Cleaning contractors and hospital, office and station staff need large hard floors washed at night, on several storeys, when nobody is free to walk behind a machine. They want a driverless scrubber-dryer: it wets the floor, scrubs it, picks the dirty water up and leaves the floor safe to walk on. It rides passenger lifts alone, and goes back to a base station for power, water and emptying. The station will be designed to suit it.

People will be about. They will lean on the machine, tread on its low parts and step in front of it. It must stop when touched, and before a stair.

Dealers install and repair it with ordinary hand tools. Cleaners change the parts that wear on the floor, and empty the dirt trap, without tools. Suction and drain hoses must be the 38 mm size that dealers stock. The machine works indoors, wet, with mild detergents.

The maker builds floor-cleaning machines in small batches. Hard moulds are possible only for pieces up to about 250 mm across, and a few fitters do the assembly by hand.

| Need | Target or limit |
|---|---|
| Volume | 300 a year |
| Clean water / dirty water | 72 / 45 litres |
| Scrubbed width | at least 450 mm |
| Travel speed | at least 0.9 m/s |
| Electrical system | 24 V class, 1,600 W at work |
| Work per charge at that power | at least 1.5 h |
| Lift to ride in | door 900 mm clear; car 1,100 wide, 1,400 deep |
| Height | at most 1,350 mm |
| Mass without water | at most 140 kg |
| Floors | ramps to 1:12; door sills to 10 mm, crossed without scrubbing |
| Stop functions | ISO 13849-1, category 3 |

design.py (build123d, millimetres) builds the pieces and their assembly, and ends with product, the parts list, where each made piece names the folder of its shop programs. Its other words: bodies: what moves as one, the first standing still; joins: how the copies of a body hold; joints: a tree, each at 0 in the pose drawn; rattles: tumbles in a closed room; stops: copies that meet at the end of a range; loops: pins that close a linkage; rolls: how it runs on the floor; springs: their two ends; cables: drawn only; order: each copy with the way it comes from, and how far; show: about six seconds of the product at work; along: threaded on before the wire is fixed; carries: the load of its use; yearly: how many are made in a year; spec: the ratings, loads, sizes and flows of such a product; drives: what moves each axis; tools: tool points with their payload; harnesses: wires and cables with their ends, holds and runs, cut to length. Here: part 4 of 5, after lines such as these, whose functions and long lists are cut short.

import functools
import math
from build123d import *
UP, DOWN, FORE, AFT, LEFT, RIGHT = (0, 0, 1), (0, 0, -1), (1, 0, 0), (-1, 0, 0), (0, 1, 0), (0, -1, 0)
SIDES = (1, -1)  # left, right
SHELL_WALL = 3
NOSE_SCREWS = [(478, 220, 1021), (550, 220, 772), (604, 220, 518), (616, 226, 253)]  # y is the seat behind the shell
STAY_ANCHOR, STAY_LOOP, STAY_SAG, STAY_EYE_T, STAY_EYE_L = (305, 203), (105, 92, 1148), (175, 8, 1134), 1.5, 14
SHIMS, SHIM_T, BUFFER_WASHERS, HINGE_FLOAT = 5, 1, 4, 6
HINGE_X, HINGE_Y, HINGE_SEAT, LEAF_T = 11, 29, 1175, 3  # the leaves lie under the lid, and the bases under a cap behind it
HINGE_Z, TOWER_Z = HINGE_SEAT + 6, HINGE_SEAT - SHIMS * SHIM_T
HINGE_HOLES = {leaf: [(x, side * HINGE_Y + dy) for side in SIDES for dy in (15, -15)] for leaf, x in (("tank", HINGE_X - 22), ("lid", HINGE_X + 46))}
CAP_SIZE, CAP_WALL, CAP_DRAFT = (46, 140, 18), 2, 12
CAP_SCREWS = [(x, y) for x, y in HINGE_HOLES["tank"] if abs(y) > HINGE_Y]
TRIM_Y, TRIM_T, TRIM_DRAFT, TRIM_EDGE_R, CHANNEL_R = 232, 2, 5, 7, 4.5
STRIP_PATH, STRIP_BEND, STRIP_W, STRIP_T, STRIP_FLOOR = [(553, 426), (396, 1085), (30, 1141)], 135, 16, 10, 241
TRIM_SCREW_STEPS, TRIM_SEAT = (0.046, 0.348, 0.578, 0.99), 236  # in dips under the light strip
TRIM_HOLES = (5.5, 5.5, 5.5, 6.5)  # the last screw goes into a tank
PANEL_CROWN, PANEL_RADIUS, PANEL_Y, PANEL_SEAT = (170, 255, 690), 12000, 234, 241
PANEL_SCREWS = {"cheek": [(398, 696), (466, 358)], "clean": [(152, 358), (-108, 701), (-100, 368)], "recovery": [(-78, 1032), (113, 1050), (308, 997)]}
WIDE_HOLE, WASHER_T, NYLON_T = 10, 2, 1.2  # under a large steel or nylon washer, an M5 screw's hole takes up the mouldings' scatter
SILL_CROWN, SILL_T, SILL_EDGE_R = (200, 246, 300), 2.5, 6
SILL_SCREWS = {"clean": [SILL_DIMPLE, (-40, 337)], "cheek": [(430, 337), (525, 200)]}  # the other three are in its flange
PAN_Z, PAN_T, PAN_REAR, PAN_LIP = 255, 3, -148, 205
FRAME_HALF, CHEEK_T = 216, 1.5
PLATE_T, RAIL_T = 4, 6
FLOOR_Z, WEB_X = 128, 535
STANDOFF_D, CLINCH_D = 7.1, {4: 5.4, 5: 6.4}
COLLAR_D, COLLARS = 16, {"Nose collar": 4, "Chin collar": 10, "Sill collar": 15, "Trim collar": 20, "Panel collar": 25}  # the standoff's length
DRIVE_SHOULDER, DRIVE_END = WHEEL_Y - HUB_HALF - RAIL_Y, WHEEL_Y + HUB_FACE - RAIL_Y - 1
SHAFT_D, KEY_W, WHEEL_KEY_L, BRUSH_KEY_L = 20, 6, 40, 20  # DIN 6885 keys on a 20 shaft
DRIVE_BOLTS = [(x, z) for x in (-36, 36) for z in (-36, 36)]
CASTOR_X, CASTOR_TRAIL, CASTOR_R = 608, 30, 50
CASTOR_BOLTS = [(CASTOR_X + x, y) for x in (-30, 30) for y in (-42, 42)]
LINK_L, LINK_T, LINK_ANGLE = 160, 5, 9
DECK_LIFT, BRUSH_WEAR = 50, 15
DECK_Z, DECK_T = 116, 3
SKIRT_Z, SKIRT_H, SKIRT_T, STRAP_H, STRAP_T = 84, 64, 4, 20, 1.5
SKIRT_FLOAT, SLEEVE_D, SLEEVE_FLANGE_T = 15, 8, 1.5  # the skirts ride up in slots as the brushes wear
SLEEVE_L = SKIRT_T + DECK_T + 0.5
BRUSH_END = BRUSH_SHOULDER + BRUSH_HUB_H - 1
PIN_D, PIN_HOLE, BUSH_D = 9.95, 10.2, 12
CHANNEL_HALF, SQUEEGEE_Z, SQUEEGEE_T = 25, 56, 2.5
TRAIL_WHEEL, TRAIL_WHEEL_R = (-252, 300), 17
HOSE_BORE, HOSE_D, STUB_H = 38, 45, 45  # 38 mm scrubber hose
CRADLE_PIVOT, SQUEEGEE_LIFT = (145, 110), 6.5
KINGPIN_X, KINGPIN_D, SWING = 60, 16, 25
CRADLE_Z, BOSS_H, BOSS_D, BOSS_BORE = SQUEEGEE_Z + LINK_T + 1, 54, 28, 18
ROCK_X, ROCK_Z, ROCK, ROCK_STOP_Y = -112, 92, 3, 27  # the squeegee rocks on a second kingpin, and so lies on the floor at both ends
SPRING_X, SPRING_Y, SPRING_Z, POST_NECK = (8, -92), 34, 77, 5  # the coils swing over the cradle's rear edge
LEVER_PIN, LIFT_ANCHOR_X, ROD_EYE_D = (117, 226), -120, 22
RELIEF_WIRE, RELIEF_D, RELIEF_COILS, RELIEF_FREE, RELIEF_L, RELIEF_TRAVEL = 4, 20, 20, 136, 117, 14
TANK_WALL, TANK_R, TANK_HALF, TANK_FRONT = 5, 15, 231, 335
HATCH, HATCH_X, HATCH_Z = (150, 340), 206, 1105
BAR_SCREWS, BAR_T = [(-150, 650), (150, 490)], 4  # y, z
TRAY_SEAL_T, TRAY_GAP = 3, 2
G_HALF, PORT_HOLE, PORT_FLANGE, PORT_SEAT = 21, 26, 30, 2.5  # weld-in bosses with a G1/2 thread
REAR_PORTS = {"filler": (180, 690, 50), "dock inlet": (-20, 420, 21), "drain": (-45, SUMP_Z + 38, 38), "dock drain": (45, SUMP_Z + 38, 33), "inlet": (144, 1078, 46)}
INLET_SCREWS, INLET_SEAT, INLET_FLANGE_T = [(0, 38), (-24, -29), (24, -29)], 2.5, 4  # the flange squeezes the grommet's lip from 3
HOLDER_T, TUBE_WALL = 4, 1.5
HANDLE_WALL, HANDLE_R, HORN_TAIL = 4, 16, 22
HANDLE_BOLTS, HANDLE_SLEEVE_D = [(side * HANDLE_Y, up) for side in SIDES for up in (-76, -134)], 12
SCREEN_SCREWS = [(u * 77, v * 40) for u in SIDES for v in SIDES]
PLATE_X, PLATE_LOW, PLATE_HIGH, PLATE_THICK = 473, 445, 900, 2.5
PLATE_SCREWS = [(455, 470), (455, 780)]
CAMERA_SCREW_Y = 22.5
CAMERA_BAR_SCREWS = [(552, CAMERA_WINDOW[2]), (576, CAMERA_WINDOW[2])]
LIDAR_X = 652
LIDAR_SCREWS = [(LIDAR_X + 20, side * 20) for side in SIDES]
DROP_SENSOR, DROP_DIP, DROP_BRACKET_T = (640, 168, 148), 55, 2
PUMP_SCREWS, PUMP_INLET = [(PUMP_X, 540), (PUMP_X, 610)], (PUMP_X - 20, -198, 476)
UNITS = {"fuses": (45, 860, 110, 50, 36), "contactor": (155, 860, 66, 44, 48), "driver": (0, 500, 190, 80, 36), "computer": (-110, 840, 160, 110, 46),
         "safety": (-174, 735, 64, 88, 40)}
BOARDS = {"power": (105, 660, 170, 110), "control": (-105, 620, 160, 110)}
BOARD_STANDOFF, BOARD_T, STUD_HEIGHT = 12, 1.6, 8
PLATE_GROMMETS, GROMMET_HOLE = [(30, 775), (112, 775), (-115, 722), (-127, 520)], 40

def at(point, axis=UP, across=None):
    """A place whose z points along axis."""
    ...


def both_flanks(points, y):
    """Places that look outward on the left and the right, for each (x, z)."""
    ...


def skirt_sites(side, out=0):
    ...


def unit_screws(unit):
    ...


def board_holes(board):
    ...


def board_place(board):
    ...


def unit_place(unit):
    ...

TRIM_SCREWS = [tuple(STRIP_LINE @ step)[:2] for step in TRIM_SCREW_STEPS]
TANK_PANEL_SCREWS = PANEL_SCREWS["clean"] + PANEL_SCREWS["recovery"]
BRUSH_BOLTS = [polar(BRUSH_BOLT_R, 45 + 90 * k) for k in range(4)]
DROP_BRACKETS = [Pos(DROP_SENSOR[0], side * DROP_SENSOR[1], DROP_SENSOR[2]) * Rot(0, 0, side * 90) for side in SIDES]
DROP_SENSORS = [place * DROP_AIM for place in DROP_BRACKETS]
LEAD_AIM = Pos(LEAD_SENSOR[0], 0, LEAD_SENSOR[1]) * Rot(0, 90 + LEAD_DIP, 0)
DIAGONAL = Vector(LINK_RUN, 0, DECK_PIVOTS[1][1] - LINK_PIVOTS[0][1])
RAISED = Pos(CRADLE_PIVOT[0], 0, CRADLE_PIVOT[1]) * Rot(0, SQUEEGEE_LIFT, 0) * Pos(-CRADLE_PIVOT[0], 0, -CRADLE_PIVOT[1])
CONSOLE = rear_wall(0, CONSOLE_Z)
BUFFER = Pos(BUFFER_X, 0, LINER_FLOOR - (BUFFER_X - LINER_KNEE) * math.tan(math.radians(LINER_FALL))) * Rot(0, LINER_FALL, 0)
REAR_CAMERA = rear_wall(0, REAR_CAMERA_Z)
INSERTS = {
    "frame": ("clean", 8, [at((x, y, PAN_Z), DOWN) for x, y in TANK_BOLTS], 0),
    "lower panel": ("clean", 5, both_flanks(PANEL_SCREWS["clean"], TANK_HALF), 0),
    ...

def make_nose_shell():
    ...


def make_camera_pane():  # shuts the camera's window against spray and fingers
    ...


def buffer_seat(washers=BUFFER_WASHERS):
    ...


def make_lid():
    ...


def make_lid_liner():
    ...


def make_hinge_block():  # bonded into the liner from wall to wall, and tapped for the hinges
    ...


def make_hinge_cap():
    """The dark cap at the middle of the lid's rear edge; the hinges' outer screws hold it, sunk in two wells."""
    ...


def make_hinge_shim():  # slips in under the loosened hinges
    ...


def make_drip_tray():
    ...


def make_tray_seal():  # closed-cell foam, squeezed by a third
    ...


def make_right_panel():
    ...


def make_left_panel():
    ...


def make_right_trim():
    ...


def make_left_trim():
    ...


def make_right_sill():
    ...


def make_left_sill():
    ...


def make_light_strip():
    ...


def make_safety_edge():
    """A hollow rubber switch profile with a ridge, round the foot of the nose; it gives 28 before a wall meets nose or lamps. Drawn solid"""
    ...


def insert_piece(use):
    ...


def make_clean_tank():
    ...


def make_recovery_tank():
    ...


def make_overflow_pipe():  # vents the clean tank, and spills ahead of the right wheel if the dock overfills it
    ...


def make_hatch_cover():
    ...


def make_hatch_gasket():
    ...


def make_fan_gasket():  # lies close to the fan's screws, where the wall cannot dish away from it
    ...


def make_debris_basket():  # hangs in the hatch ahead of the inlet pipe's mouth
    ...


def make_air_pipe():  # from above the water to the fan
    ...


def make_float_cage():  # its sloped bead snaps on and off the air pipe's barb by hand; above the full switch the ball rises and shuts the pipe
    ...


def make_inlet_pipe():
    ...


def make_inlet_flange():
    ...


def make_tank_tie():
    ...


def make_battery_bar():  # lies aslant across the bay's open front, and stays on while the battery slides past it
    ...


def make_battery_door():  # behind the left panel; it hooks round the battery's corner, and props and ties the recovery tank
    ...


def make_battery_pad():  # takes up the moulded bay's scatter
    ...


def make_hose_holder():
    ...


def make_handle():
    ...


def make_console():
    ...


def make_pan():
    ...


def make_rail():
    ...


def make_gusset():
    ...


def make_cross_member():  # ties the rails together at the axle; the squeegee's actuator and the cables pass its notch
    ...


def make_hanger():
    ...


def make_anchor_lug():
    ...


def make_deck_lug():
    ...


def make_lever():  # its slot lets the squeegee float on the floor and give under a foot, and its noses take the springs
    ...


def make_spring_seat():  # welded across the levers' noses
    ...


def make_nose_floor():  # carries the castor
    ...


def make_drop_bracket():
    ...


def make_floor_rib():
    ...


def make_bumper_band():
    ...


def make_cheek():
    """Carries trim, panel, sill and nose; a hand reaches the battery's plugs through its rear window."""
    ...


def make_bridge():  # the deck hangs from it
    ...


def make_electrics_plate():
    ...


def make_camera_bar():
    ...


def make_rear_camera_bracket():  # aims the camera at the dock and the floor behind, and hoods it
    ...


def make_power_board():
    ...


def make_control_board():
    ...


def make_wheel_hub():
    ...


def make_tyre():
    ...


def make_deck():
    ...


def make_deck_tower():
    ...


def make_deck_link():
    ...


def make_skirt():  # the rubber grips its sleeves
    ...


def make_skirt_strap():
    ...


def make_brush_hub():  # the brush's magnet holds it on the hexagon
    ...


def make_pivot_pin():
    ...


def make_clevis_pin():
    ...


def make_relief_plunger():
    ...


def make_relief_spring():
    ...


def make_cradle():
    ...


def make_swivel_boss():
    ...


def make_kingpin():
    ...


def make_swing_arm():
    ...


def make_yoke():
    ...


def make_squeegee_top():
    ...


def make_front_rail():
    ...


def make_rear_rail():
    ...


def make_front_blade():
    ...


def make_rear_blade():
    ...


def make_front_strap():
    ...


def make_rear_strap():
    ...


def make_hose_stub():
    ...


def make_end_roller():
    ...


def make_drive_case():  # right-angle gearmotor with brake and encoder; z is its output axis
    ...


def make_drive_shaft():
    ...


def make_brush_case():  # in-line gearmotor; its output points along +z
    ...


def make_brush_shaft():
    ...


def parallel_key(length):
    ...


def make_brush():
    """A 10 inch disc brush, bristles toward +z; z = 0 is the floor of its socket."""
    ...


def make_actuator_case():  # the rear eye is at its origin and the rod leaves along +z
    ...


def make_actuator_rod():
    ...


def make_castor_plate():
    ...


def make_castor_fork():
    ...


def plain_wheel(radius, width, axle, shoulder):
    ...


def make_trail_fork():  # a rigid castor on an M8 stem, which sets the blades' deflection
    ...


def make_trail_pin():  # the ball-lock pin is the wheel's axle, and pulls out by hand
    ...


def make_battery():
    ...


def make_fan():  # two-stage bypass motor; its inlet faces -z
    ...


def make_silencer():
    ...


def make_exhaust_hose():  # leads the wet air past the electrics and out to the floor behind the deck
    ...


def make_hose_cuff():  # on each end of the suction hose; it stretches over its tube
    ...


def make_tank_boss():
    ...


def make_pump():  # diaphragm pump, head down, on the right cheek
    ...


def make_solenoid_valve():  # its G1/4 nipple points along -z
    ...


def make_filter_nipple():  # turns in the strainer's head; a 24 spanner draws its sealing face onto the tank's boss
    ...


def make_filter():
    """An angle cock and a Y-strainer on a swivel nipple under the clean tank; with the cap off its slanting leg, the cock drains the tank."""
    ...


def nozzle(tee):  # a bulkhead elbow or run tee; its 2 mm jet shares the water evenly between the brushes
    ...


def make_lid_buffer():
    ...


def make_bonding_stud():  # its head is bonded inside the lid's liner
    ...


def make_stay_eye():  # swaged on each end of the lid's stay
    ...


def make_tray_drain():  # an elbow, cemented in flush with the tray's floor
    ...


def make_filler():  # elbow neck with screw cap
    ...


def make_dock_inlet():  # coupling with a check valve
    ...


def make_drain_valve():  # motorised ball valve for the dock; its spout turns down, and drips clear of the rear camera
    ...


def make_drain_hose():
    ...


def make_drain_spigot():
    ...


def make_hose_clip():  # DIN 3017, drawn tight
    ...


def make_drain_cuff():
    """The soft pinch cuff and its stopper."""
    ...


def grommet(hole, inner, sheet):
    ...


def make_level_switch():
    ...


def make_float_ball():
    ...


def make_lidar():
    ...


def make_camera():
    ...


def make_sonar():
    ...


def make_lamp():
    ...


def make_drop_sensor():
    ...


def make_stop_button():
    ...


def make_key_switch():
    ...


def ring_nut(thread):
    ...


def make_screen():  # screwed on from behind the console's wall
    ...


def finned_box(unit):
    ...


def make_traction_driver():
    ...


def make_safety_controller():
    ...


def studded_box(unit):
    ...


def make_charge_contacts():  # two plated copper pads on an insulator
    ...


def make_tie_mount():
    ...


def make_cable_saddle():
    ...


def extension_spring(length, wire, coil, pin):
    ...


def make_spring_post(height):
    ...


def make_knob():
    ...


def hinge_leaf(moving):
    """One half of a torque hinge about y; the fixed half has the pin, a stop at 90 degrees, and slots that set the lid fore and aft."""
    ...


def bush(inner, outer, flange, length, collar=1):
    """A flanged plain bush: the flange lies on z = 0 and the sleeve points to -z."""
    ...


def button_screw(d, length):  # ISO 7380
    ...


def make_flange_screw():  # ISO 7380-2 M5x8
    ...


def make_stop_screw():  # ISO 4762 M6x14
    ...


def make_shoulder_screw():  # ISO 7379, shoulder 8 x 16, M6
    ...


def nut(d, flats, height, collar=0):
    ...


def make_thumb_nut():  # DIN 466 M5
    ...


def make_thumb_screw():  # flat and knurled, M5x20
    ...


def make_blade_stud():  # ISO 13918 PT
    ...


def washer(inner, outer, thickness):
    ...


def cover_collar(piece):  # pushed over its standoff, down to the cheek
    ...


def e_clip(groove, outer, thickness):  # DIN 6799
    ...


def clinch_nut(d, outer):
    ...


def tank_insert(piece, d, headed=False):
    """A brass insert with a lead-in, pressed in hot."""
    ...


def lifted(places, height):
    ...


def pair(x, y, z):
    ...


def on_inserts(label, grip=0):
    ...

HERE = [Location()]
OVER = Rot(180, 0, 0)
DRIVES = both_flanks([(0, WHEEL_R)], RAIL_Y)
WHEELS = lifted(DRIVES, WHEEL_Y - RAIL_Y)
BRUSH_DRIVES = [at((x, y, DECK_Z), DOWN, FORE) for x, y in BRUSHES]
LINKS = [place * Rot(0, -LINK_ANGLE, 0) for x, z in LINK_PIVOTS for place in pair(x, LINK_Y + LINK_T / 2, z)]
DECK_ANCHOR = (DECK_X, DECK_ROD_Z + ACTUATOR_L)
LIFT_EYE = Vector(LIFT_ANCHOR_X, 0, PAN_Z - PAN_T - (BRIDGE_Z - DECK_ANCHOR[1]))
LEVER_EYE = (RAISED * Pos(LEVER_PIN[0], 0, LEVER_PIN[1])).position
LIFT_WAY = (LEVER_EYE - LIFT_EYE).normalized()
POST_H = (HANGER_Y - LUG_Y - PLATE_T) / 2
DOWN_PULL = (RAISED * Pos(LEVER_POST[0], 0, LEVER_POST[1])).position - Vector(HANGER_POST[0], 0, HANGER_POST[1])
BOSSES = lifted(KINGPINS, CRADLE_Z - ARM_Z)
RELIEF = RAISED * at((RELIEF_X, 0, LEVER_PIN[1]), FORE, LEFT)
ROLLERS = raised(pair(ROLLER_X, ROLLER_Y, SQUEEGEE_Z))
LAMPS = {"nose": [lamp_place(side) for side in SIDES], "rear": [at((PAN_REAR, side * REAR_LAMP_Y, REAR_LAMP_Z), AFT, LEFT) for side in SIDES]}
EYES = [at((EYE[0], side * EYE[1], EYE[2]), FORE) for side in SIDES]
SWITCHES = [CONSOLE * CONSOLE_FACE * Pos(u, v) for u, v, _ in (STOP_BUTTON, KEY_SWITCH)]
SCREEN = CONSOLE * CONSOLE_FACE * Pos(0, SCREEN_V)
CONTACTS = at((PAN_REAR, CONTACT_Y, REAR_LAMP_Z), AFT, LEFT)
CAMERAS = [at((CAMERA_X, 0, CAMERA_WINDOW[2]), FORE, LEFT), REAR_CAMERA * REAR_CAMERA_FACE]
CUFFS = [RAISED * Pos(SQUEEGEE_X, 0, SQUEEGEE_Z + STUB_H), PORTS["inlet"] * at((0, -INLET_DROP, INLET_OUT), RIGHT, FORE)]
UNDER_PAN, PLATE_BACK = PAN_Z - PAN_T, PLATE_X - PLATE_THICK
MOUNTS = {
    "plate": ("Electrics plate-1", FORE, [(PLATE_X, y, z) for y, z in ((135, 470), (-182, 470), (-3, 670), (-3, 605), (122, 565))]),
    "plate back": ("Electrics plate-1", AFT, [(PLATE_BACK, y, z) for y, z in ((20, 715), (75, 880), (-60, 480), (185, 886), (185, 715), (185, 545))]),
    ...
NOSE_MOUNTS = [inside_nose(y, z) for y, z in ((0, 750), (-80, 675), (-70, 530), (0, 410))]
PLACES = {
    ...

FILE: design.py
    "Ring nut M22": {"nose": lifted(LAMPS["nose"], -SHELL_WALL - 5), "rear": lifted(LAMPS["rear"], -PAN_T - 5),
                     "drop": lifted(DROP_SENSORS, -DROP_BRACKET_T - 5), "lead": lifted([LEAD_AIM], -PLATE_THICK - 5),
                     "stop": lifted(SWITCHES[:1], -SHELL_WALL - 5), "eyes": lifted(EYES, -SHELL_WALL - 5)},
    "Blue lamp": LAMPS,
    "Drop sensor": {"drop": DROP_SENSORS, "lead": [LEAD_AIM]},
    "Drop bracket": DROP_BRACKETS,
    "Sonar eye": EYES,
    "Lidar": [Pos(LIDAR_X, 0, FLOOR_Z + PLATE_T)],
    "Depth camera": CAMERAS,
    "Rear camera bracket": [REAR_CAMERA],
    "Cable saddle": on_inserts("saddle"),
    "Charge contacts": [CONTACTS],
    "Fuse block": [unit_place("fuses")],
    "Contactor": [unit_place("contactor")],
    "Traction driver": [unit_place("driver")],
    "Computer": [unit_place("computer")],
    "Safety controller": [unit_place("safety")],
    "Power board": [board_place("power")],
    "Control board": [board_place("control")],
    "Plate grommet": [at((PLATE_X, y, z), FORE) for y, z in PLATE_GROMMETS],
    "Tie mount": {face: [at(point, normal) for point in points] for face, (_, normal, points) in MOUNTS.items()} | {"nose": NOSE_MOUNTS},
    "Light strip": pair(0, STRIP_FLOOR + STRIP_T / 2, 0),
    "Stay eye": [Pos(*STAY_ANCHOR, HATCH_Z), buffer_seat(0)],
    "Hinge base": pair(HINGE_X, HINGE_Y, HINGE_Z),
    "Hinge leaf": pair(HINGE_X, HINGE_Y, HINGE_Z),
    "Hinge shim": [Pos(0, 0, TOWER_Z + k * SHIM_T) for k in range(SHIMS)],
    "Standoff M3x12": [board_place(board) * Pos(u, v, -BOARD_STANDOFF) for board in BOARDS for u, v in board_holes(board)],
    "Standoff M5x4": both_flanks([(x, z) for x, _, z in NOSE_SCREWS[:3]], FRAME_HALF),
    "Standoff M5x10": both_flanks([(x, z) for x, _, z in NOSE_SCREWS[3:]], FRAME_HALF),
    "Standoff M5x15": both_flanks(SILL_SCREWS["cheek"], FRAME_HALF),
    "Standoff M5x20": both_flanks(TRIM_SCREWS[:3], FRAME_HALF),
    "Standoff M5x25": both_flanks(PANEL_SCREWS["cheek"], FRAME_HALF),
    "Clinch nut M4": [at((PLATE_BACK, y, z), AFT) for unit in UNITS for y, z in unit_screws(unit)],

    "Clinch nut M5": {use: [place * OVER for place in both_flanks(points, FRAME_HALF - PLATE_THICK)] for use, points in (("plate", PLATE_SCREWS), ("camera bar", CAMERA_BAR_SCREWS))},
    "Lock nut M5": {
        "contacts": [CONTACTS * Pos(side * 40, 0, -PAN_T) * OVER for side in SIDES]},
    "Lock nut M8": [Pos(x, y, FLOOR_Z + PLATE_T) for x, y in CASTOR_BOLTS],
    "Screw M3x8": {"boards": [board_place(board) * Pos(u, v, BOARD_T) for board in BOARDS for u, v in board_holes(board)],
                   **{use: [camera * Pos(side * CAMERA_SCREW_Y, 0, -PLATE_THICK) * OVER for side in SIDES] for use, camera in zip(("camera", "rear camera"), CAMERAS)}},
    "Screw M4x10": {"units": [at((PLATE_X + 3, y, z), FORE) for unit in UNITS for y, z in unit_screws(unit)], "lidar": [at((x, y, FLOOR_Z), DOWN) for x, y in LIDAR_SCREWS],
                    "screen": [SCREEN * Pos(u, v, -SHELL_WALL - 0.8) * OVER for u, v in SCREEN_SCREWS]},
    "Flange screw": [place for x, seat, z in NOSE_SCREWS for place in both_flanks([(x, z)], seat + SHELL_WALL)],
    "Screw M5x10": {
        "ties": on_inserts("lower tie", STRAP_T) + on_inserts("upper tie", STRAP_T + WASHER_T),
        "rear camera": on_inserts("rear camera", PLATE_THICK) + on_inserts("saddle", 1.5),
        "plate": both_flanks(PLATE_SCREWS, FRAME_HALF + CHEEK_T),
        "camera bar": both_flanks(CAMERA_BAR_SCREWS, FRAME_HALF + CHEEK_T),
        "trims": both_flanks(TRIM_SCREWS[:3], TRIM_SEAT + TRIM_T),
        "sills": both_flanks(SILL_SCREWS["cheek"], TANK_HALF + SILL_T),
        "stay": on_inserts("stay", STAY_EYE_T)},
    "Screw M5x12": {
        "pump": both_flanks(PUMP_SCREWS, FRAME_HALF + CHEEK_T)[2:],
        "holders": on_inserts("upper holder", HOLDER_T) + on_inserts("lower holder", HOLDER_T),
        "inlet": on_inserts("inlet", INLET_FLANGE_T),
        "console": on_inserts("console", SHELL_WALL),
        "sills": on_inserts("sill", SILL_T + NYLON_T),
        "lid": [at((x, y, HINGE_SEAT), DOWN) for x, y in HINGE_HOLES["lid"]],
        "panels": both_flanks(PANEL_SCREWS["cheek"], PANEL_SEAT + SHELL_WALL + NYLON_T),
        "door": on_inserts("lower door", PLATE_THICK + WASHER_T) + on_inserts("upper door", PLATE_THICK + WASHER_T)},
    "Screw M5x16": {
        "battery bar": on_inserts("battery bar", BAR_T + WASHER_T),
        "tray": on_inserts("tray", TRAY_GAP + SHELL_WALL + WASHER_T),
        "hinges": [Pos(x, y, HINGE_SEAT + LEAF_T) for x, y in HINGE_HOLES["tank"] if (x, y) not in CAP_SCREWS],
        "trims": both_flanks(TRIM_SCREWS[3:], TRIM_SEAT + TRIM_T),
        "contacts": [CONTACTS * Pos(side * 40, 0, 6) for side in SIDES]},
    "Screw M5x20": {"cap": [Pos(x, y, HINGE_SEAT + LEAF_T + CAP_WALL) for x, y in CAP_SCREWS]},
    "Screw M5x25": {"fan": on_inserts("fan", 14), "relief": lifted([RELIEF], RELIEF_L + PLATE_T + WASHER_T), "panels": both_flanks(TANK_PANEL_SCREWS, PANEL_SEAT + SHELL_WALL + NYLON_T)},
    "Screw M8x16": {
        "wheel": lifted(DRIVES, DRIVE_END + 4),
        "brush": lifted(BRUSH_DRIVES, BRUSH_END + 4),
        "drives": [drive * Pos(u, v, RAIL_T) for drive in DRIVES for u, v in DRIVE_BOLTS],
        "deck": [drive * Pos(u, v, DECK_T) for drive in BRUSH_DRIVES for u, v in BRUSH_BOLTS],
        "tank": on_inserts("frame", PAN_T + 2)},
    "Screw M8x20": [at((x, y, FLOOR_Z - 3), DOWN) for x, y in CASTOR_BOLTS],
    "Screw M8x35": on_inserts("handle", HORN_TAIL + SLEEVE_FLANGE_T),
}
PLACES |= {collar: lifted(PLACES[f"Standoff M5x{length}"], CHEEK_T) for collar, length in COLLARS.items()}


def places(piece, *uses):
    """Name and place of each copy of a piece, or of those for the uses given."""
    entry = PLACES.get(piece, HERE)
    listed = [(use, place) for use, some in (entry if isinstance(entry, dict) else {"": entry}).items() for place in some]
    return {f"{piece}-{number}": place for number, (use, place) in enumerate(listed, 1) if not uses or use in uses}


def named(piece, *uses):
    return list(places(piece, *uses))


def placed(piece, shape):
    return [place * shape for place in places(piece).values()]


if __name__ == "__main__":
    assembly = Compound(children=[
        *placed("Nose shell", make_nose_shell()),  # Nose shell
        *placed("Camera pane", make_camera_pane()),  # Camera pane
        *placed("Lid", make_lid()),  # Lid
        *placed("Lid liner", make_lid_liner()),  # Lid liner
        *placed("Hinge block", make_hinge_block()),  # Hinge block
        *placed("Hinge cap", make_hinge_cap()),  # Hinge cap
        *placed("Hinge shim", make_hinge_shim()),  # Hinge shim
        *placed("Drip tray", make_drip_tray()),  # Drip tray
        *placed("Tray seal", make_tray_seal()),  # Tray seal
        *placed("Right panel", make_right_panel()),  # Right panel
        *placed("Left panel", make_left_panel()),  # Left panel
        *placed("Right trim", make_right_trim()),  # Right trim
        *placed("Left trim", make_left_trim()),  # Left trim
        *placed("Right sill", make_right_sill()),  # Right sill
        *placed("Left sill", make_left_sill()),  # Left sill
        *placed("Clean tank", make_clean_tank()),  # Clean tank
        *placed("Recovery tank", make_recovery_tank()),  # Recovery tank
        *placed("Overflow pipe", make_overflow_pipe()),  # Overflow pipe
        *placed("Hatch cover", make_hatch_cover()),  # Hatch cover
        *placed("Hatch gasket", make_hatch_gasket()),  # Hatch gasket
        *placed("Fan gasket", make_fan_gasket()),  # Fan gasket
        *placed("Debris basket", make_debris_basket()),  # Debris basket
        *placed("Air pipe", make_air_pipe()),  # Air pipe
        *placed("Float cage", make_float_cage()),  # Float cage
        *placed("Inlet pipe", make_inlet_pipe()),  # Inlet pipe
        *placed("Inlet flange", make_inlet_flange()),  # Inlet flange
        *placed("Tank tie", make_tank_tie()),  # Tank tie
        *placed("Battery bar", make_battery_bar()),  # Battery bar
        *placed("Battery door", make_battery_door()),  # Battery door
        *placed("Battery pad", make_battery_pad()),  # Battery pad
        *placed("Hose holder", make_hose_holder()),  # Hose holder
        *placed("Handle", make_handle()),  # Handle
        *placed("Console", make_console()),  # Console
        *placed("Pan", make_pan()),  # Pan
        *placed("Rail", make_rail()),  # Rail
        *placed("Gusset", make_gusset()),  # Gusset
        *placed("Cross member", make_cross_member()),  # Cross member
        *placed("Hanger", make_hanger()),  # Hanger
        *placed("Anchor lug", make_anchor_lug()),  # Anchor lug
        *placed("Nose floor", make_nose_floor()),  # Nose floor
        *placed("Floor rib", make_floor_rib()),  # Floor rib
        *placed("Drop bracket", make_drop_bracket()),  # Drop bracket
        *placed("Bumper band", make_bumper_band()),  # Bumper band
        *placed("Cheek", make_cheek()),  # Cheek
        *placed("Bridge", make_bridge()),  # Bridge
        *placed("Electrics plate", make_electrics_plate()),  # Electrics plate
        *placed("Camera bar", make_camera_bar()),  # Camera bar
        *placed("Rear camera bracket", make_rear_camera_bracket()),  # Rear camera bracket
        *placed("Power board", make_power_board()),  # Power board
        *placed("Control board", make_control_board()),  # Control board
        *placed("Wheel hub", make_wheel_hub()),  # Wheel hub
        *placed("Tyre", make_tyre()),  # Tyre
        *placed("Deck", make_deck()),  # Deck
        *placed("Deck tower", make_deck_tower()),  # Deck tower
        *placed("Deck lug", make_deck_lug()),  # Deck lug
        *placed("Deck link", make_deck_link()),  # Deck link
        *placed("Skirt", make_skirt()),  # Skirt
        *placed("Skirt strap", make_skirt_strap()),  # Skirt strap
        *placed("Brush hub", make_brush_hub()),  # Brush hub
        *placed("Pivot pin", make_pivot_pin()),  # Pivot pin
        *placed("Clevis pin", make_clevis_pin()),  # Clevis pin
        *placed("Cradle", make_cradle()),  # Cradle
        *placed("Lever", make_lever()),  # Lever
        *placed("Spring seat", make_spring_seat()),  # Spring seat
        *placed("Relief plunger", make_relief_plunger()),  # Relief plunger
        *placed("Relief spring", make_relief_spring()),  # Relief spring
        *placed("Swivel boss", make_swivel_boss()),  # Swivel boss
        *placed("Kingpin", make_kingpin()),  # Kingpin
        *placed("Swing arm", make_swing_arm()),  # Swing arm
        *placed("Yoke", make_yoke()),  # Yoke
        *placed("Squeegee top", make_squeegee_top()),  # Squeegee top
        *placed("Front rail", make_front_rail()),  # Front rail
        *placed("Rear rail", make_rear_rail()),  # Rear rail
        *placed("Front blade", make_front_blade()),  # Front blade
        *placed("Rear blade", make_rear_blade()),  # Rear blade
        *placed("Front strap", make_front_strap()),  # Front strap
        *placed("Rear strap", make_rear_strap()),  # Rear strap
        *placed("Hose stub", make_hose_stub()),  # Hose stub
        *placed("End roller", make_end_roller()),  # End roller
        *placed("Drive gearmotor", make_drive_case()),  # Drive gearmotor
        *placed("Drive shaft", make_drive_shaft()),  # Drive shaft
        *placed("Brush gearmotor", make_brush_case()),  # Brush gearmotor
        *placed("Brush shaft", make_brush_shaft()),  # Brush shaft
        *placed("Wheel key", parallel_key(WHEEL_KEY_L)),  # Wheel key
        *placed("Brush key", parallel_key(BRUSH_KEY_L)),  # Brush key
        *placed("Shaft washer", washer(8.4, 28, 3)),  # Shaft washer
        *placed("Brush", make_brush()),  # Brush
        *placed("Brush magnet", washer(30, 40, 3)),  # Brush magnet
        *placed("Actuator", make_actuator_case()),  # Actuator
        *placed("Actuator rod", make_actuator_rod()),  # Actuator rod
        *placed("Castor plate", make_castor_plate()),  # Castor plate
        *placed("Castor fork", make_castor_fork()),  # Castor fork
        *placed("Castor wheel", plain_wheel(CASTOR_R, 35.6, 12.1, 10)),  # Castor wheel
        *placed("Trail castor fork", make_trail_fork()),  # Trail castor fork
        *placed("Trail castor wheel", plain_wheel(TRAIL_WHEEL_R, 14.6, 6.1, 4)),  # Trail castor wheel
        *placed("Trail castor pin", make_trail_pin()),  # Trail castor pin
        *placed("Link bush", bush(10.05, BUSH_D + 0.06, 18, LINK_T)),  # Link bush
        *placed("Swivel bush", bush(16.05, BOSS_BORE + 0.06, 24, 11)),  # Swivel bush
        *placed("Skirt sleeve", bush(5.2, SLEEVE_D, 14, SLEEVE_L, SLEEVE_FLANGE_T)),  # Skirt sleeve
        *placed("Handle sleeve", bush(9, HANDLE_SLEEVE_D + 0.06, 18, HORN_TAIL, SLEEVE_FLANGE_T)),  # Handle sleeve
        *placed("Centring spring", extension_spring(SPRING_X[0] - SPRING_X[1], 2.5, 18, POST_NECK)),  # Centring spring
        *placed("Pressure spring", extension_spring(DIAGONAL.length, 2.8, 22, PIN_D)),  # Pressure spring
        *placed("Squeegee spring", extension_spring(DOWN_PULL.length, 2.5, 18, POST_NECK)),  # Squeegee spring
        *placed("Short spring post", make_spring_post(SPRING_Z - CRADLE_Z - LINK_T)),  # Short spring post
        *placed("Tall spring post", make_spring_post(SPRING_Z - SQUEEGEE_Z - LINK_T)),  # Tall spring post
        *placed("Side spring post", make_spring_post(POST_H)),  # Side spring post
        *placed("Blade stud", make_blade_stud()),  # Blade stud
        *placed("Thumb nut", make_thumb_nut()),  # Thumb nut
        *placed("Thumb screw", make_thumb_screw()),  # Thumb screw
        *placed("Shoulder screw", make_shoulder_screw()),  # Shoulder screw
        *placed("Weld nut", nut(8, 14, 6.5)),  # Weld nut
        *placed("Star knob", make_knob()),  # Star knob
        *placed("Insert M5", tank_insert("Insert M5", 5)),  # Insert M5
        *placed("Insert M8", tank_insert("Insert M8", 8)),  # Insert M8
        *placed("Headed insert M5", tank_insert("Headed insert M5", 5, headed=True)),  # Headed insert M5
        *placed("Panel boss", washer(WIDE_HOLE, 20, PANEL_SEAT - TANK_HALF)),  # Panel boss
        *placed("Trim boss", washer(TRIM_HOLES[3], 14, TRIM_SEAT - TANK_HALF)),  # Trim boss
        *placed("Nose collar", cover_collar("Nose collar")),  # Nose collar
        *placed("Chin collar", cover_collar("Chin collar")),  # Chin collar
        *placed("Sill collar", cover_collar("Sill collar")),  # Sill collar
        *placed("Trim collar", cover_collar("Trim collar")),  # Trim collar
        *placed("Panel collar", cover_collar("Panel collar")),  # Panel collar
        *placed("Tank boss", make_tank_boss()),  # Tank boss
        *placed("Tank washer", washer(8.4, 24, 2)),  # Tank washer
        *placed("Panel washer", washer(5.3, 15, NYLON_T)),  # Panel washer
        *placed("Sill washer", washer(5.3, 16, NYLON_T)),  # Sill washer
        *placed("Large washer", washer(5.3, 15, WASHER_T)),  # Large washer
        *placed("Washer M4", washer(4.3, 9, 0.8)),  # Washer M4
        *placed("Battery", make_battery()),  # Battery
        *placed("Suction fan", make_fan()),  # Suction fan
        *placed("Silencer", make_silencer()),  # Silencer
        *placed("Exhaust hose", make_exhaust_hose()),  # Exhaust hose
        *placed("Hose cuff", make_hose_cuff()),  # Hose cuff
        *placed("Float ball", make_float_ball()),  # Float ball
        *placed("Water pump", make_pump()),  # Water pump
        *placed("Solenoid valve", make_solenoid_valve()),  # Solenoid valve
        *placed("Water filter", make_filter()),  # Water filter
        *placed("Filter nipple", make_filter_nipple()),  # Filter nipple
        *placed("Tray drain", make_tray_drain()),  # Tray drain
        *placed("Elbow nozzle", nozzle(False)),  # Elbow nozzle
        *placed("Tee nozzle", nozzle(True)),  # Tee nozzle
        *placed("Ring nut M12", ring_nut(12)),  # Ring nut M12
        *placed("Filler neck", make_filler()),  # Filler neck
        *placed("Dock inlet", make_dock_inlet()),  # Dock inlet
        *placed("Drain valve", make_drain_valve()),  # Drain valve
        *placed("Drain hose", make_drain_hose()),  # Drain hose
        *placed("Drain cuff", make_drain_cuff()),  # Drain cuff
        *placed("Drain spigot", make_drain_spigot()),  # Drain spigot
        *placed("Hose clip", make_hose_clip()),  # Hose clip
        *placed("Valve washer", washer(33.2, 44, 2)),  # Valve washer
        *placed("Inlet grommet", grommet(REAR_PORTS["inlet"][2], HOSE_BORE - 1, TANK_WALL)),  # Inlet grommet
        *placed("Plate grommet", grommet(GROMMET_HOLE, GROMMET_HOLE - 6, PLATE_THICK)),  # Plate grommet
        *placed("Console grommet", grommet(28, 22, SHELL_WALL)),  # Console grommet
        *placed("Level switch", make_level_switch()),  # Level switch
        *placed("Touchscreen", make_screen()),  # Touchscreen
        *placed("Stop button", make_stop_button()),  # Stop button
        *placed("Key switch", make_key_switch()),  # Key switch
        *placed("Ring nut M19", ring_nut(19)),  # Ring nut M19
        *placed("Ring nut M22", ring_nut(22)),  # Ring nut M22
        *placed("Blue lamp", make_lamp()),  # Blue lamp
        *placed("Ring nut M33", ring_nut(33)),  # Ring nut M33
        *placed("Light strip", make_light_strip()),  # Light strip
        *placed("Safety edge", make_safety_edge()),  # Safety edge
        *placed("Drop sensor", make_drop_sensor()),  # Drop sensor
        *placed("Sonar eye", make_sonar()),  # Sonar eye
        *placed("Lidar", make_lidar()),  # Lidar
        *placed("Depth camera", make_camera()),  # Depth camera
        *placed("Charge contacts", make_charge_contacts()),  # Charge contacts
        *placed("Fuse block", studded_box("fuses")),  # Fuse block
        *placed("Contactor", studded_box("contactor")),  # Contactor
        *placed("Traction driver", make_traction_driver()),  # Traction driver
        *placed("Computer", finned_box("computer")),  # Computer
        *placed("Safety controller", make_safety_controller()),  # Safety controller
        *placed("Tie mount", make_tie_mount()),  # Tie mount
        *placed("Cable saddle", make_cable_saddle()),  # Cable saddle
        *placed("Hinge base", hinge_leaf(False)),  # Hinge base
        *placed("Hinge leaf", hinge_leaf(True)),  # Hinge leaf
        *placed("Lid buffer", make_lid_buffer()),  # Lid buffer
        *placed("Bonding stud", make_bonding_stud()),  # Bonding stud
        *placed("Stay eye", make_stay_eye()),  # Stay eye
        *placed("Standoff M3x12", washer(3, 4.2, BOARD_STANDOFF)),  # Standoff M3x12
        *placed("Standoff M5x4", washer(5, STANDOFF_D, 4)),  # Standoff M5x4
        *placed("Standoff M5x10", washer(5, STANDOFF_D, 10)),  # Standoff M5x10
        *placed("Standoff M5x15", washer(5, STANDOFF_D, 15)),  # Standoff M5x15
        *placed("Standoff M5x20", washer(5, STANDOFF_D, 20)),  # Standoff M5x20
        *placed("Standoff M5x25", washer(5, STANDOFF_D, 25)),  # Standoff M5x25
        *placed("Clinch nut M4", clinch_nut(4, 7.9)),  # Clinch nut M4
        *placed("Clinch nut M5", clinch_nut(5, 8.7)),  # Clinch nut M5
        *placed("Pin clip", e_clip(8, 16, 1)),  # Pin clip
        *placed("Kingpin clip", e_clip(12, 23, 1.3)),  # Kingpin clip
        *placed("Stop screw", make_stop_screw()),  # Stop screw
        *placed("Nut M8", nut(8, 13, 6.8)),  # Nut M8
        *placed("Lock nut M5", nut(5, 8, 4.7, 1.5)),  # Lock nut M5
        *placed("Lock nut M6", nut(6, 10, 5.2, 1.8)),  # Lock nut M6
        *placed("Lock nut M8", nut(8, 13, 6.8, 2.4)),  # Lock nut M8
        *placed("Screw M3x8", button_screw(3, 8)),  # Screw M3x8
        *placed("Screw M4x10", button_screw(4, 10)),  # Screw M4x10
        *placed("Flange screw", make_flange_screw()),  # Flange screw
        *placed("Screw M5x10", button_screw(5, 10)),  # Screw M5x10
        *placed("Screw M5x12", button_screw(5, 12)),  # Screw M5x12
        *placed("Screw M5x16", button_screw(5, 16)),  # Screw M5x16
        *placed("Screw M5x20", button_screw(5, 20)),  # Screw M5x20
        *placed("Screw M5x25", button_screw(5, 25)),  # Screw M5x25
        *placed("Screw M8x16", button_screw(8, 16)),  # Screw M8x16
        *placed("Screw M8x20", button_screw(8, 20)),  # Screw M8x20
        *placed("Screw M8x35", button_screw(8, 35)),  # Screw M8x35
    ])


# ---------------------------------------------------------------- The product
COVER_WHITE, TRIM_DARK, TANK_GREY, FRAME_BLACK = "#ececee plastic", "#17405e plastic", "#26272f plastic", "#202128 paint"
DRIVE_UNIT = "brushless gear motor 24 V 300 W, 30:1, with spring brake and encoder"
BRUSH_UNIT = "DC gear motor 24 V 350 W, 14:1, 220 rpm"
ACTUATOR_UNIT = "self-locking linear actuator 24 V 30 W 750 N, stroke 65, with settable end switches"
DISC_UNIT = "disc scrubbing brush 255 mm with water trough, hexagon socket and moulded-in ring magnet"
DRAIN_HOSE_UNIT = "drain hose 38 x 1000 with bonded pinch cuff and stopper"
CASTOR_UNIT = "swivel castor 100 mm, 150 kg"
FILTER_UNIT = "stainless Y-strainer for water with angle shut-off cock and sealed swivel nipple G1/2"
TRAIL_UNIT = "rigid stem castor 34 mm, M8, with ball-lock axle pin"
HINGE_UNIT = "torque hinge 2 N m with slotted base and 90 degree stop"
BATTERY_UNIT = "LiFePO4 battery 25.6 V 120 Ah with two handles, BMS protection, thermistors, CAN gauge, remote isolation and a charge port with 30 A fuse and blocking diode"
PITCH = {3: 0.5, 4: 0.7, 5: 0.8, 6: 1, 8: 1.25, 12: 1, 13: 1.34, 19: 1, G_HALF: 1.81, 22: 1, 33: 2}


def thread(d, start, end, male=False):
    return {"male": male, "d": d, "pitch": PITCH[d], "from": list(start), "to": list(end)}


def unit(name, finish, material, grams, *threads):
    return {"bought": name, "finish": finish, "material": material, "grams": grams, **({"threads": list(threads)} if threads else {})}


def every(*pieces):
    return [name for piece in pieces for name in named(piece)]


def half_of(copies, k):
    return copies[k * len(copies) // 2:(k + 1) * len(copies) // 2]


def joined(copies, others, how):
    """Joins each copy to one other copy, or shares the copies out evenly among several."""
    others = [others] if isinstance(others, str) else others
    return [[copy, others[k * len(others) // len(copies)], how] for k, copy in enumerate(copies)]


def put(copies, way, travel=60):
    return {"put": [copies] if isinstance(copies, str) else copies, "from": list(way), "travel": travel}


def axially(piece, *uses, way=1, travel=30):
    """Steps that bring copies in along their own axes; those that point alike share a step."""
    steps = {}
    for name, place in places(piece, *uses).items():
        steps.setdefault(tuple(round(v * way, 5) + 0 for v in Plane(place).z_dir), []).append(name)
    return [put(names, axis, travel) for axis, names in steps.items()]


def pinned(piece, use, *onward):
    out = [0, -121 if piece == "Pivot pin" else -40, 0]
    return [{"put": named(piece, use), "path": [out, *onward]}, put(named("Pin clip", use), AFT, 16)]


def group(name, first, *steps):
    return {"group": name, "steps": [{"put": [first]}, *steps]}


def hinge(name, on, moves, point, axis, **more):
    return {"name": name, "type": "hinge", "on": on, "moves": moves, "at": list(point), "axis": list(axis), **more}


def mid(point):
    return [point[0], 0, point[1]]


TILTED_UP, TILTED_FORE = Plane(RAISED).z_dir, Plane(RAISED).x_dir
HANDS = ("left", "right")
LINK_BODIES = [f"{level} {hand} link" for level in ("lower", "upper") for hand in HANDS]
LIFT_STROKE = (LEVER_EYE - LIFT_EYE).length - (Vector(mid(LEVER_PIN)) - LIFT_EYE).length

BODIES = {
    "frame": ["Pan-1"],
    **{f"{hand} wheel": [some[k] for some in (named("Drive shaft"), named("Wheel hub"), named("Tyre"), named("Wheel key"), *(named(p, "wheel") for p in ("Shaft washer", "Screw M8x16")))]
       for k, hand in enumerate(HANDS)},
    "castor fork": ["Castor fork-1"],
    "castor wheel": ["Castor wheel-1"],
    **{body: [named("Deck link")[k], *named("Link bush", "link")[2 * k:2 * k + 2]] for k, body in enumerate(LINK_BODIES)},
    "deck": [*every("Deck", "Deck tower", "Deck lug", "Brush gearmotor", "Elbow nozzle", "Tee nozzle", "Ring nut M12"),
             *named("Screw M8x16", "deck"), *named("Pivot pin", "deck"), *named("Clevis pin", "deck lug"), *named("Pin clip", "deck", "deck lug")],
    **{f"{hand} brush": [some[k] for some in (*map(named, ("Brush shaft", "Brush hub", "Brush", "Brush magnet", "Brush key")), *(named(p, "brush") for p in ("Shaft washer", "Screw M8x16")))]
       for k, hand in enumerate(HANDS)},
    **{f"{hand} skirt": [copy for some in (*map(named, ("Skirt strap", "Skirt", "Skirt sleeve")), named("Thumb screw"), named("Thumb nut", "skirts")) for copy in half_of(some, k)]
       for k, hand in enumerate(HANDS)},
    "deck actuator": ["Actuator-1"],
    "deck rod": ["Actuator rod-1"],
    "squeegee actuator": ["Actuator-2"],
    "squeegee rod": ["Actuator rod-2"],
    "cradle": [*every("Cradle", "Lever", "Spring seat", "Relief spring", "Short spring post"), "Swivel boss-1", *named("Link bush", "cradle"),
               *(copy for piece in ("Clevis pin", "Pin clip", "Side spring post") for copy in named(piece, "lever")),
               *(copy for piece in ("Swivel bush", "Stop screw", "Lock nut M6") for copy in named(piece, "swing"))],
    "plunger": ["Relief plunger-1", *named("Large washer", "relief"), *named("Screw M5x25", "relief")],
    "swing arm": every("Swing arm", "Kingpin", "Kingpin clip", "Tall spring post", "Centring spring"),
    "squeegee": [*every("Yoke", "Squeegee top", "Front rail", "Rear rail", "Front blade", "Rear blade", "Front strap", "Rear strap", "Blade stud",
                        "Hose stub", "Shoulder screw", "Trail castor fork", "Trail castor pin", "Nut M8", "Weld nut"),
                 "Swivel boss-2", "Hose cuff-1", *named("Thumb nut", "blades"), *named("Star knob", "squeegee"), *named("Lock nut M6", "rollers"),
                 *(copy for piece in ("Swivel bush", "Stop screw", "Lock nut M6") for copy in named(piece, "rock"))],
    **{f"{hand} end roller": [copy] for hand, copy in zip(HANDS, named("End roller"))},
    **{f"{hand} trail wheel": [copy] for hand, copy in zip(HANDS, named("Trail castor wheel"))},
    "lid": [*every("Lid", "Lid liner", "Hinge block", "Hinge leaf", "Lid buffer", "Bonding stud"), "Stay eye-2", *named("Screw M5x12", "lid"), *named("Panel washer", "buffer")],
}

JOINS = [
    # The shaft-end screws are set in threadlocker; other screws without a lock nut carry a nylon locking patch
    *joined(named("Screw M8x16", "wheel", "brush"), every("Drive shaft", "Brush shaft"), "glue"),
    # Frame, deck and cradle are MIG welded; the stainless squeegee is TIG welded
    *joined(every("Rail", "Hanger", "Gusset", "Cross member", "Cheek") + named("Anchor lug", "pan"), "Pan-1", "weld"),
    *joined(named("Gusset"), named("Rail"), "weld"),
    *joined(every("Rail", "Hanger"), "Cross member-1", "weld"),
    *joined(every("Rail", "Floor rib", "Drop bracket", "Bumper band", "Cheek"), "Nose floor-1", "weld"),
    *joined(named("Cheek") + named("Anchor lug", "bridge"), "Bridge-1", "weld"),
    *joined(every("Deck tower", "Deck lug"), "Deck-1", "weld"),
    *joined(named("Lever"), "Cradle-1", "weld"),
    *joined(named("Lever"), "Spring seat-1", "weld"),
    *joined(named("Swivel boss"), ["Cradle-1", "Yoke-1"], "weld"),
    *joined(named("Kingpin"), "Swing arm-1", "weld"),
    *joined(named("Blade stud"), ["Front rail-1", "Rear rail-1"], "weld"),
    *joined(every("Front rail", "Rear rail", "Hose stub", "Weld nut"), "Squeegee top-1", "weld"),
    ["Inlet flange-1", "Inlet pipe-1", "weld"],
    # The polyethylene fittings are hot-gas welded all round, which seals them
    *joined(every("Filler neck", "Dock inlet", "Overflow pipe") + named("Tank boss", "clean"), "Clean tank-1", "weld"),
    *joined(every("Air pipe", "Drain spigot") + named("Tank boss", "recovery"), "Recovery tank-1", "weld"),
    *(join for length in COLLARS.values() for join in joined(named(f"Standoff M5x{length}"), named("Cheek"), "press")),
    *(join for collar, length in COLLARS.items() for join in joined(named(collar), named(f"Standoff M5x{length}"), "press")),
    # Bosses and drain are solvent-cemented; liner, hinge block, stud and pane are bonded with methacrylate
    *joined(named("Panel boss"), ["Left panel-1", "Right panel-1"], "glue"),
    *joined(named("Trim boss"), ["Left trim-1", "Right trim-1"], "glue"),
    *joined(every("Tray drain", "Tray seal"), "Drip tray-1", "glue"),
    ["Lid liner-1", "Lid-1", "glue"],
    *joined(every("Hinge block", "Bonding stud"), "Lid liner-1", "glue"),
    ["Camera pane-1", "Nose shell-1", "glue"],
    *joined(every("Standoff M3x12", "Clinch nut M4") + named("Clinch nut M5", "plate"), "Electrics plate-1", "press"),
    *joined(named("Clinch nut M5", "camera bar"), "Camera bar-1", "press"),
    # The knurled inserts are pressed hot into their drilled holes, to a depth stop
    *([copy, f"{tank.title()} tank-1", "press"] for use, (tank, *_) in INSERTS.items() for copy in named(insert_piece(use), use)),
    *joined(named("Handle sleeve"), "Handle-1", "press"),
    ["Inlet grommet-1", "Recovery tank-1", "snap"],
    *joined(every("Drain hose", "Exhaust hose", "Hose cuff"), every("Drain spigot", "Silencer", "Hose stub", "Inlet pipe"), "press"),
    *joined(named("Hose clip"), ["Drain hose-1", "Exhaust hose-1", "Hose cuff-2"], "clamp"),
    *joined(named("Battery pad"), "Battery-1", "glue"),  # they stick to the battery alone, and come out with it
    *joined(["Recovery tank-1", "Float cage-1"], "Air pipe-1", "snap"),  # a barb holds the pipe in the wall until it is welded
    ["Silencer-1", "Suction fan-1", "press"],
    ["Fan gasket-1", "Suction fan-1", "glue"],
    ["Hatch gasket-1", "Hatch cover-1", "glue"],
    ["Debris basket-1", "Recovery tank-1", "rests"],
    ["Battery-1", "Clean tank-1", "rests"],
    *joined(named("Tyre"), named("Wheel hub"), "overmould"),
    *joined(named("Brush magnet"), named("Brush hub"), "magnet"),
    *joined(named("Link bush", "link"), named("Deck link"), "press"),
    *joined(named("Link bush", "cradle"), "Cradle-1", "press"),
    *joined(named("Swivel bush"), named("Swivel boss"), "press"),
    *joined(named("Skirt sleeve"), named("Skirt"), "press"),
    *joined(named("Light strip"), ["Left trim-1", "Right trim-1"], "press"),
    *joined(named("Plate grommet"), "Electrics plate-1", "snap"),
    ["Console grommet-1", "Console-1", "snap"],
    *joined(named("Trail castor pin"), named("Trail castor fork"), "snap"),
    ["Safety edge-1", "Bumper band-1", "glue"],
    *(join for face, (copy, *_) in MOUNTS.items() for join in joined(named("Tie mount", face), copy, "glue")),
    *joined(named("Tie mount", "nose"), "Nose shell-1", "glue"),
]

JOINTS = [
    *(hinge(f"{hand} wheel", "frame", f"{hand} wheel", place.position, LEFT) for hand, place in zip(HANDS, WHEELS)),
    hinge("castor swivel", "frame", "castor fork", (CASTOR_X, 0, FLOOR_Z - 10), UP),
    hinge("castor wheel", "castor fork", "castor wheel", (CASTOR_X - CASTOR_TRAIL, 0, CASTOR_R), LEFT),
    *(hinge(body, "frame", body, place.position, LEFT) for body, place in zip(LINK_BODIES, LINKS)),
    hinge("deck level", LINK_BODIES[0], "deck", (LINKS[0] * Pos(LINK_L, 0)).position, LEFT),
    hinge("deck actuator", "frame", "deck actuator", mid(DECK_ANCHOR), LEFT),
    # New brushes meet the floor after DECK_LIFT; the rod then runs on in the lugs' slots, so that the deck floats
    {"name": "deck lift", "type": "slide", "on": "deck actuator", "moves": "deck rod", "at": mid(DECK_ANCHOR), "axis": DOWN, "range": [0, DECK_LIFT + BRUSH_WEAR]},
    *(hinge(f"{hand} brush", "deck", f"{hand} brush", place.position, UP) for hand, place in zip(HANDS, BRUSH_DRIVES)),
    *({"name": f"{hand} skirt", "type": "slide", "on": "deck", "moves": f"{hand} skirt", "at": skirt_sites(side)[2].position, "axis": UP, "range": [0, SKIRT_FLOAT],
       "after": {"deck lift": DECK_LIFT}, "holds_by": "load"} for hand, side in zip(HANDS, SIDES)),
    hinge("cradle", "frame", "cradle", mid(CRADLE_PIVOT), LEFT),
    hinge("squeegee actuator", "frame", "squeegee actuator", LIFT_EYE, LEFT),
    # The blades meet the floor at the end of this range; the rod runs on in the levers' slots by LEVER_FLOAT
    {"name": "squeegee lift", "type": "slide", "on": "squeegee actuator", "moves": "squeegee rod", "at": LIFT_EYE, "axis": -LIFT_WAY, "range": [0, LIFT_STROKE]},
    {"name": "squeegee relief", "type": "slide", "on": "cradle", "moves": "plunger", "at": RELIEF.position, "axis": TILTED_FORE, "range": [0, RELIEF_TRAVEL], "holds_by": "load"},
    hinge("squeegee swing", "cradle", "swing arm", BOSSES[0].position, TILTED_UP, range=[-SWING, SWING]),
    hinge("squeegee rock", "swing arm", "squeegee", BOSSES[1].position, TILTED_FORE, range=[-ROCK, ROCK], holds_by="load"),
    *(hinge(f"{hand} end roller", "squeegee", f"{hand} end roller", place.position, TILTED_UP) for hand, place in zip(HANDS, ROLLERS)),
    *(hinge(f"{hand} trail wheel", "squeegee", f"{hand} trail wheel", place.position, LEFT) for hand, place in zip(HANDS, PLACES["Trail castor wheel"])),
    hinge("lid", "frame", "lid", (HINGE_X, 0, HINGE_Z), RIGHT, range=[0, 90], holds_by=["Hinge base-1", "Hinge leaf-1"]),
]


def tank_inserts(tank):
    return [step for use, (owner, *_) in INSERTS.items() if owner == tank for step in axially(insert_piece(use), use)]


ORDER = [
    # The frame
    {"put": ["Pan-1"]},
    put(named("Anchor lug", "pan"), DOWN), put(named("Hanger"), DOWN), put(named("Rail"), DOWN), put(every("Gusset", "Cross member"), DOWN, 220),
    *(group(f"cheek {k}", cheek, put([copy for copy, other, how in JOINS if (other, how) == (cheek, "press")], (0, -SIDES[k], 0))) for k, cheek in enumerate(named("Cheek"))),
    put("Nose floor-1", FORE), put(named("Floor rib"), FORE, 200), put("@cheek 0", LEFT), put("@cheek 1", RIGHT), put("Bumper band-1", DOWN), put(named("Drop bracket"), UP),
    group("bridge", "Bridge-1", put(named("Anchor lug", "bridge"), DOWN)), put("@bridge", FORE, 300), *axially("Tie mount", "bridge front", travel=300),
    *axially("Tie mount", *(face for face in MOUNTS if face not in ("plate", "plate back", "left cheek", "bridge front", "bridge", "pan", "lip", "camera bar"))),
    put(named("Tie mount", "bridge", "lip"), DOWN, 400), {"put": named("Tie mount", "pan"), "path": [[0, 0, -20], [-40, 0, 0], [0, 0, -240]]},
    # Castor, lidar and what else the frame carries
    put("Lidar-1", UP), put(named("Screw M4x10", "lidar"), DOWN),
    put(every("Castor plate", "Castor fork", "Castor wheel"), DOWN), *axially("Screw M8x20", travel=24), put(named("Lock nut M8"), UP),
    *axially("Drop sensor", "drop", travel=70), *axially("Blue lamp", "rear"), *axially("Ring nut M22", "drop", "rear", way=-1),
    put("Charge contacts-1", AFT), *axially("Screw M5x16", "contacts"), *axially("Lock nut M5", "contacts"), put("Safety edge-1", FORE, 220),
    # Squeegee lift
    *axially("Side spring post", "hanger", travel=12),
    {"put": ["Actuator-2", "Actuator rod-2"], "turn": {"at": LEVER_EYE, "axis": RIGHT, "angle": 11}, "path": [[-125, 0, -12], [-175, 0, -33]]},
    *pinned("Clevis pin", "pan", [0, 0, -100], [0, -200, 0]),
    group("swing arm", "Swing arm-1", *axially("Kingpin"), put(named("Tall spring post"), TILTED_UP)),
    group("yoke", "Yoke-1", put("Swivel boss-2", -TILTED_FORE), *(step for piece in ("Swivel bush", "Stop screw", "Lock nut M6") for step in axially(piece, "rock"))),
    group("relief", "Relief plunger-1", *axially("Relief spring", travel=130)),
    group("cradle", "Cradle-1", put("Swivel boss-1", TILTED_UP), put(named("Lever"), TILTED_UP), *axially("Spring seat"), *axially("Link bush", "cradle", travel=12),
          *(step for piece in ("Swivel bush", "Stop screw", "Lock nut M6") for step in axially(piece, "swing")),
          put(named("Short spring post"), TILTED_UP), *axially("Side spring post", "lever"), put("@swing arm", -TILTED_UP, 80), put("Kingpin clip-1", -TILTED_FORE),
          put(named("Centring spring"), TILTED_UP), put("@yoke", -TILTED_FORE, 80), put("Kingpin clip-2", TILTED_UP),
          put("@relief", -TILTED_FORE, 175), *axially("Large washer", "relief"), *axially("Screw M5x25", "relief")),  # the long screw draws the plunger in against its spring
    put("@cradle", DOWN, 200), *pinned("Pivot pin", "cradle"), *pinned("Clevis pin", "lever", [0, -40, 0], [0, 0, -250]),
    {"put": named("Squeegee spring"), "path": [[0, 0, -30], [160, 0, 0], [0, 0, -150]]},
    # Clean tank
    group("rear camera", "Rear camera bracket-1", put("Depth camera-2", Plane(CAMERAS[1]).z_dir), *axially("Screw M3x8", "rear camera")),
    group("clean tank", "Clean tank-1", *tank_inserts("clean"), *axially("Filler neck"), *axially("Dock inlet"), *axially("Tank boss", "clean"), put("Overflow pipe-1", DOWN, 500),
          put(["Level switch-1", "Level switch-3"], FORE, 80), put("@rear camera", AFT), *axially("Cable saddle"), *axially("Screw M5x10", "rear camera")),
    put("@clean tank", UP, 1000), *axially("Tank washer", travel=240), *axially("Screw M8x16", "tank", travel=240),
    {"put": every("Water filter", "Filter nipple"), "path": [[0, 0, -15], [0, -120, 0]]},
    # Brush deck
    *(group(body, named("Deck link")[k], put(named("Link bush", "link")[2 * k:2 * k + 2], (0, -SIDES[k % 2], 0))) for k, body in enumerate(LINK_BODIES)),
    group("deck", "Deck-1", put(named("Deck lug"), UP), put(named("Deck tower"), UP), put(every("Elbow nozzle", "Tee nozzle"), UP), put(named("Ring nut M12"), DOWN),
          put(["Actuator-1", "Actuator rod-1"], UP), *pinned("Clevis pin", "deck lug"),
          *(put(f"@{body}", (0, SIDES[k % 2], 0)) for k, body in enumerate(LINK_BODIES)), *pinned("Pivot pin", "deck"),
          *(put([f"Brush gearmotor-{k}", f"Brush shaft-{k}"], UP) for k in (1, 2)), *axially("Screw M8x16", "deck"),
          put(named("Brush key"), FORE, 15), *axially("Brush hub"), *axially("Shaft washer", "brush"), *axially("Screw M8x16", "brush"),
          *(put(f"{piece}-{k}", (0.5, side, 0)) for piece in ("Skirt", "Skirt strap") for k, side in enumerate(SIDES, 1)),
          *axially("Skirt sleeve"), *axially("Thumb screw"), *axially("Thumb nut", "skirts"), *(put([f"Brush-{k}", f"Brush magnet-{k}"], DOWN) for k in (1, 2))),
    put("@deck", DOWN, 400), *pinned("Pivot pin", "frame"), *pinned("Clevis pin", "bridge"),
    *({"put": [copy], "path": [DIAGONAL.cross(Vector(RIGHT)).normalized() * 24, [0, side * 18, 0], DIAGONAL * 3]} for copy, side in zip(named("Pressure spring"), SIDES)),
    # Drives and wheels
    *({"put": [f"Drive gearmotor-{k}", f"Drive shaft-{k}"], "path": [[0, -side * 8, 0], [0, 0, -200]]} for k, side in enumerate(SIDES, 1)), *axially("Screw M8x16", "drives"),
    put(named("Wheel key"), FORE, 15),
    *(step for k, side in enumerate(SIDES, 1) for step in (group(f"wheel {k}", f"Wheel hub-{k}", put(f"Tyre-{k}", (0, side, 0), 80)), put(f"@wheel {k}", (0, side, 0), 80))),
    *axially("Shaft washer", "wheel"), *axially("Screw M8x16", "wheel"),
    # Battery bar and pump
    put("Battery bar-1", FORE, 300), *axially("Large washer", "battery bar"), *axially("Screw M5x16", "battery bar"),
    group("pump", "Water pump-1", *axially("Solenoid valve")), put("@pump", LEFT, 40), *axially("Screw M5x12", "pump"),
    # Electrics
    group("electrics", "Electrics plate-1", put(named("Standoff M3x12"), AFT), *axially("Clinch nut M4"), *axially("Clinch nut M5", "plate"), *axially("Plate grommet"),
          *axially("Tie mount", "plate", "plate back"),
          put(every("Fuse block", "Contactor", "Traction driver", "Computer", "Safety controller", "Power board", "Control board"), FORE),
          *axially("Screw M4x10", "units"), *axially("Screw M3x8", "boards")),
    put("@electrics", FORE, 300), *axially("Screw M5x10", "plate"), *axially("Tie mount", "left cheek"),
    group("camera", "Camera bar-1", *axially("Clinch nut M5", "camera bar"), *axially("Tie mount", "camera bar"), *axially("Drop sensor", "lead", travel=40),
          *axially("Ring nut M22", "lead", way=-1), put("Depth camera-1", FORE), *axially("Screw M3x8", "camera")),
    put("@camera", FORE, 150), *axially("Screw M5x10", "camera bar"),
    # Recovery tank and console
    group("cage", "Float cage-1", put("Float ball-1", UP, 90)), group("float", "Air pipe-1", put("@cage", DOWN)),
    group("fan", "Suction fan-1", put("Fan gasket-1", AFT), put("Silencer-1", DOWN)),
    group("inlet", "Inlet pipe-1", *axially("Inlet flange", way=-1, travel=250)), group("handle", "Handle-1", *axially("Handle sleeve")),
    group("recovery tank", "Recovery tank-1", *tank_inserts("recovery"), *axially("Tank boss", "recovery"), put("Level switch-2", FORE, 80),
          *axially("Drain spigot"), *axially("Valve washer"), *axially("Drain valve"),
          {"put": ["Ring nut M33-1"], "path": [Plane(CONSOLE).z_dir * -20, [10, 0, 90], [310, 0, 0], [0, 0, 420]]},
          {"put": ["@float"], "path": [[-59, 0, 0], [0, 0, 200]]}, *axially("Inlet grommet"), put("@inlet", Plane(CONSOLE).z_dir, 250), *axially("Screw M5x12", "inlet"),
          put("@fan", FORE), *axially("Screw M5x25", "fan"), put("@handle", Plane(CONSOLE).z_dir), *axially("Screw M8x35", travel=40)),
    put("@recovery tank", UP, 400), *axially("Tank tie"), *axially("Large washer", "ties"), *axially("Screw M5x10", "ties"),
    group("tray", "Drip tray-1", put("Tray seal-1", AFT), *axially("Tray drain", way=-1)), {"put": ["@tray"], "path": [[2, 0, 0], [0, 0, 100]]},
    *axially("Large washer", "tray"), *axially("Screw M5x16", "tray"),
    *axially("Hose holder"), *axially("Screw M5x12", "holders"),
    {"put": ["Exhaust hose-1"], "in_place": "threaded"}, {"put": named("Hose clip", "exhaust"), "along": "Exhaust hose-1"},
    group("cuff", "Hose cuff-2", *axially("Hose clip", "inlet", way=-1)), put("@cuff", Plane(CUFFS[1]).z_dir),
    group("console", "Console-1", *axially("Console grommet"), *axially("Touchscreen"), *axially("Washer M4"), *axially("Screw M4x10", "screen"),
          *axially("Stop button", travel=45), *axially("Key switch", travel=45),
          *axially("Ring nut M22", "stop", way=-1, travel=45), *axially("Ring nut M19", way=-1, travel=45)),
    put("@console", Plane(CONSOLE).z_dir), *axially("Screw M5x12", "console"),
    {"group": "drain hose", "steps": [{"put": every("Drain hose", "Drain cuff")}, *axially("Hose clip", "drain", way=-1)]}, put("@drain hose", Plane(CONSOLE).z_dir, 100),
    put("Debris basket-1", UP, 120), group("hatch", "Hatch cover-1", put("Hatch gasket-1", DOWN)), put("@hatch", UP), *axially("Star knob", "hatch"),
    # Covers
    *(step for collar in COLLARS for step in axially(collar)),
    *(group(f"{hand} {cover}", f"{hand.title()} {cover}-1", put(half_of(named(f"{cover.title()} boss"), k), (0, -SIDES[k], 0))) for cover in ("trim", "panel") for k, hand in enumerate(HANDS)),
    put("Left sill-1", LEFT), put("Right sill-1", RIGHT), *axially("Sill washer"), *axially("Screw M5x12", "sills"), *axially("Screw M5x10", "sills"),
    put("@left trim", LEFT), put("@right trim", RIGHT), *axially("Screw M5x10", "trims"), *axially("Screw M5x16", "trims"), put("Light strip-1", LEFT), put("Light strip-2", RIGHT),
    group("nose", "Nose shell-1", put(named("Tie mount", "nose"), AFT, 300), put("Camera pane-1", AFT, 300), *axially("Sonar eye"), *axially("Blue lamp", "nose"),
          *axially("Ring nut M22", "eyes", way=-1), *axially("Ring nut M22", "nose", way=-1)),
    put("@nose", FORE, 320), *axially("Flange screw"),
    # The battery slides in from the left, and is changed with only that panel and its door off
    group("battery", "Battery-1", *axially("Battery pad")), put("@battery", LEFT, 340), put("Battery door-1", LEFT), *axially("Large washer", "door"), *axially("Screw M5x12", "door"),
    put("@left panel", LEFT), put("@right panel", RIGHT), *axially("Panel washer", "panels"), *axially("Screw M5x12", "panels"), *axially("Screw M5x25", "panels"),
    # Lid; the stay's lower eye is screwed down while the lid stands open
    *(put(copy, UP) for copy in named("Hinge shim")), put("Stay eye-1", UP), *axially("Screw M5x10", "stay"),
    group("liner", "Lid liner-1", put("Hinge block-1", UP), *axially("Bonding stud")),
    group("lid", "Lid-1", put("@liner", DOWN), *(put([f"Hinge base-{k}", f"Hinge leaf-{k}"], DOWN) for k in (1, 2)), *axially("Screw M5x12", "lid"),
          *(put(copy, -Plane(BUFFER).z_dir) for copy in ("Stay eye-2", *named("Panel washer", "buffer")[::-1], "Lid buffer-1"))),
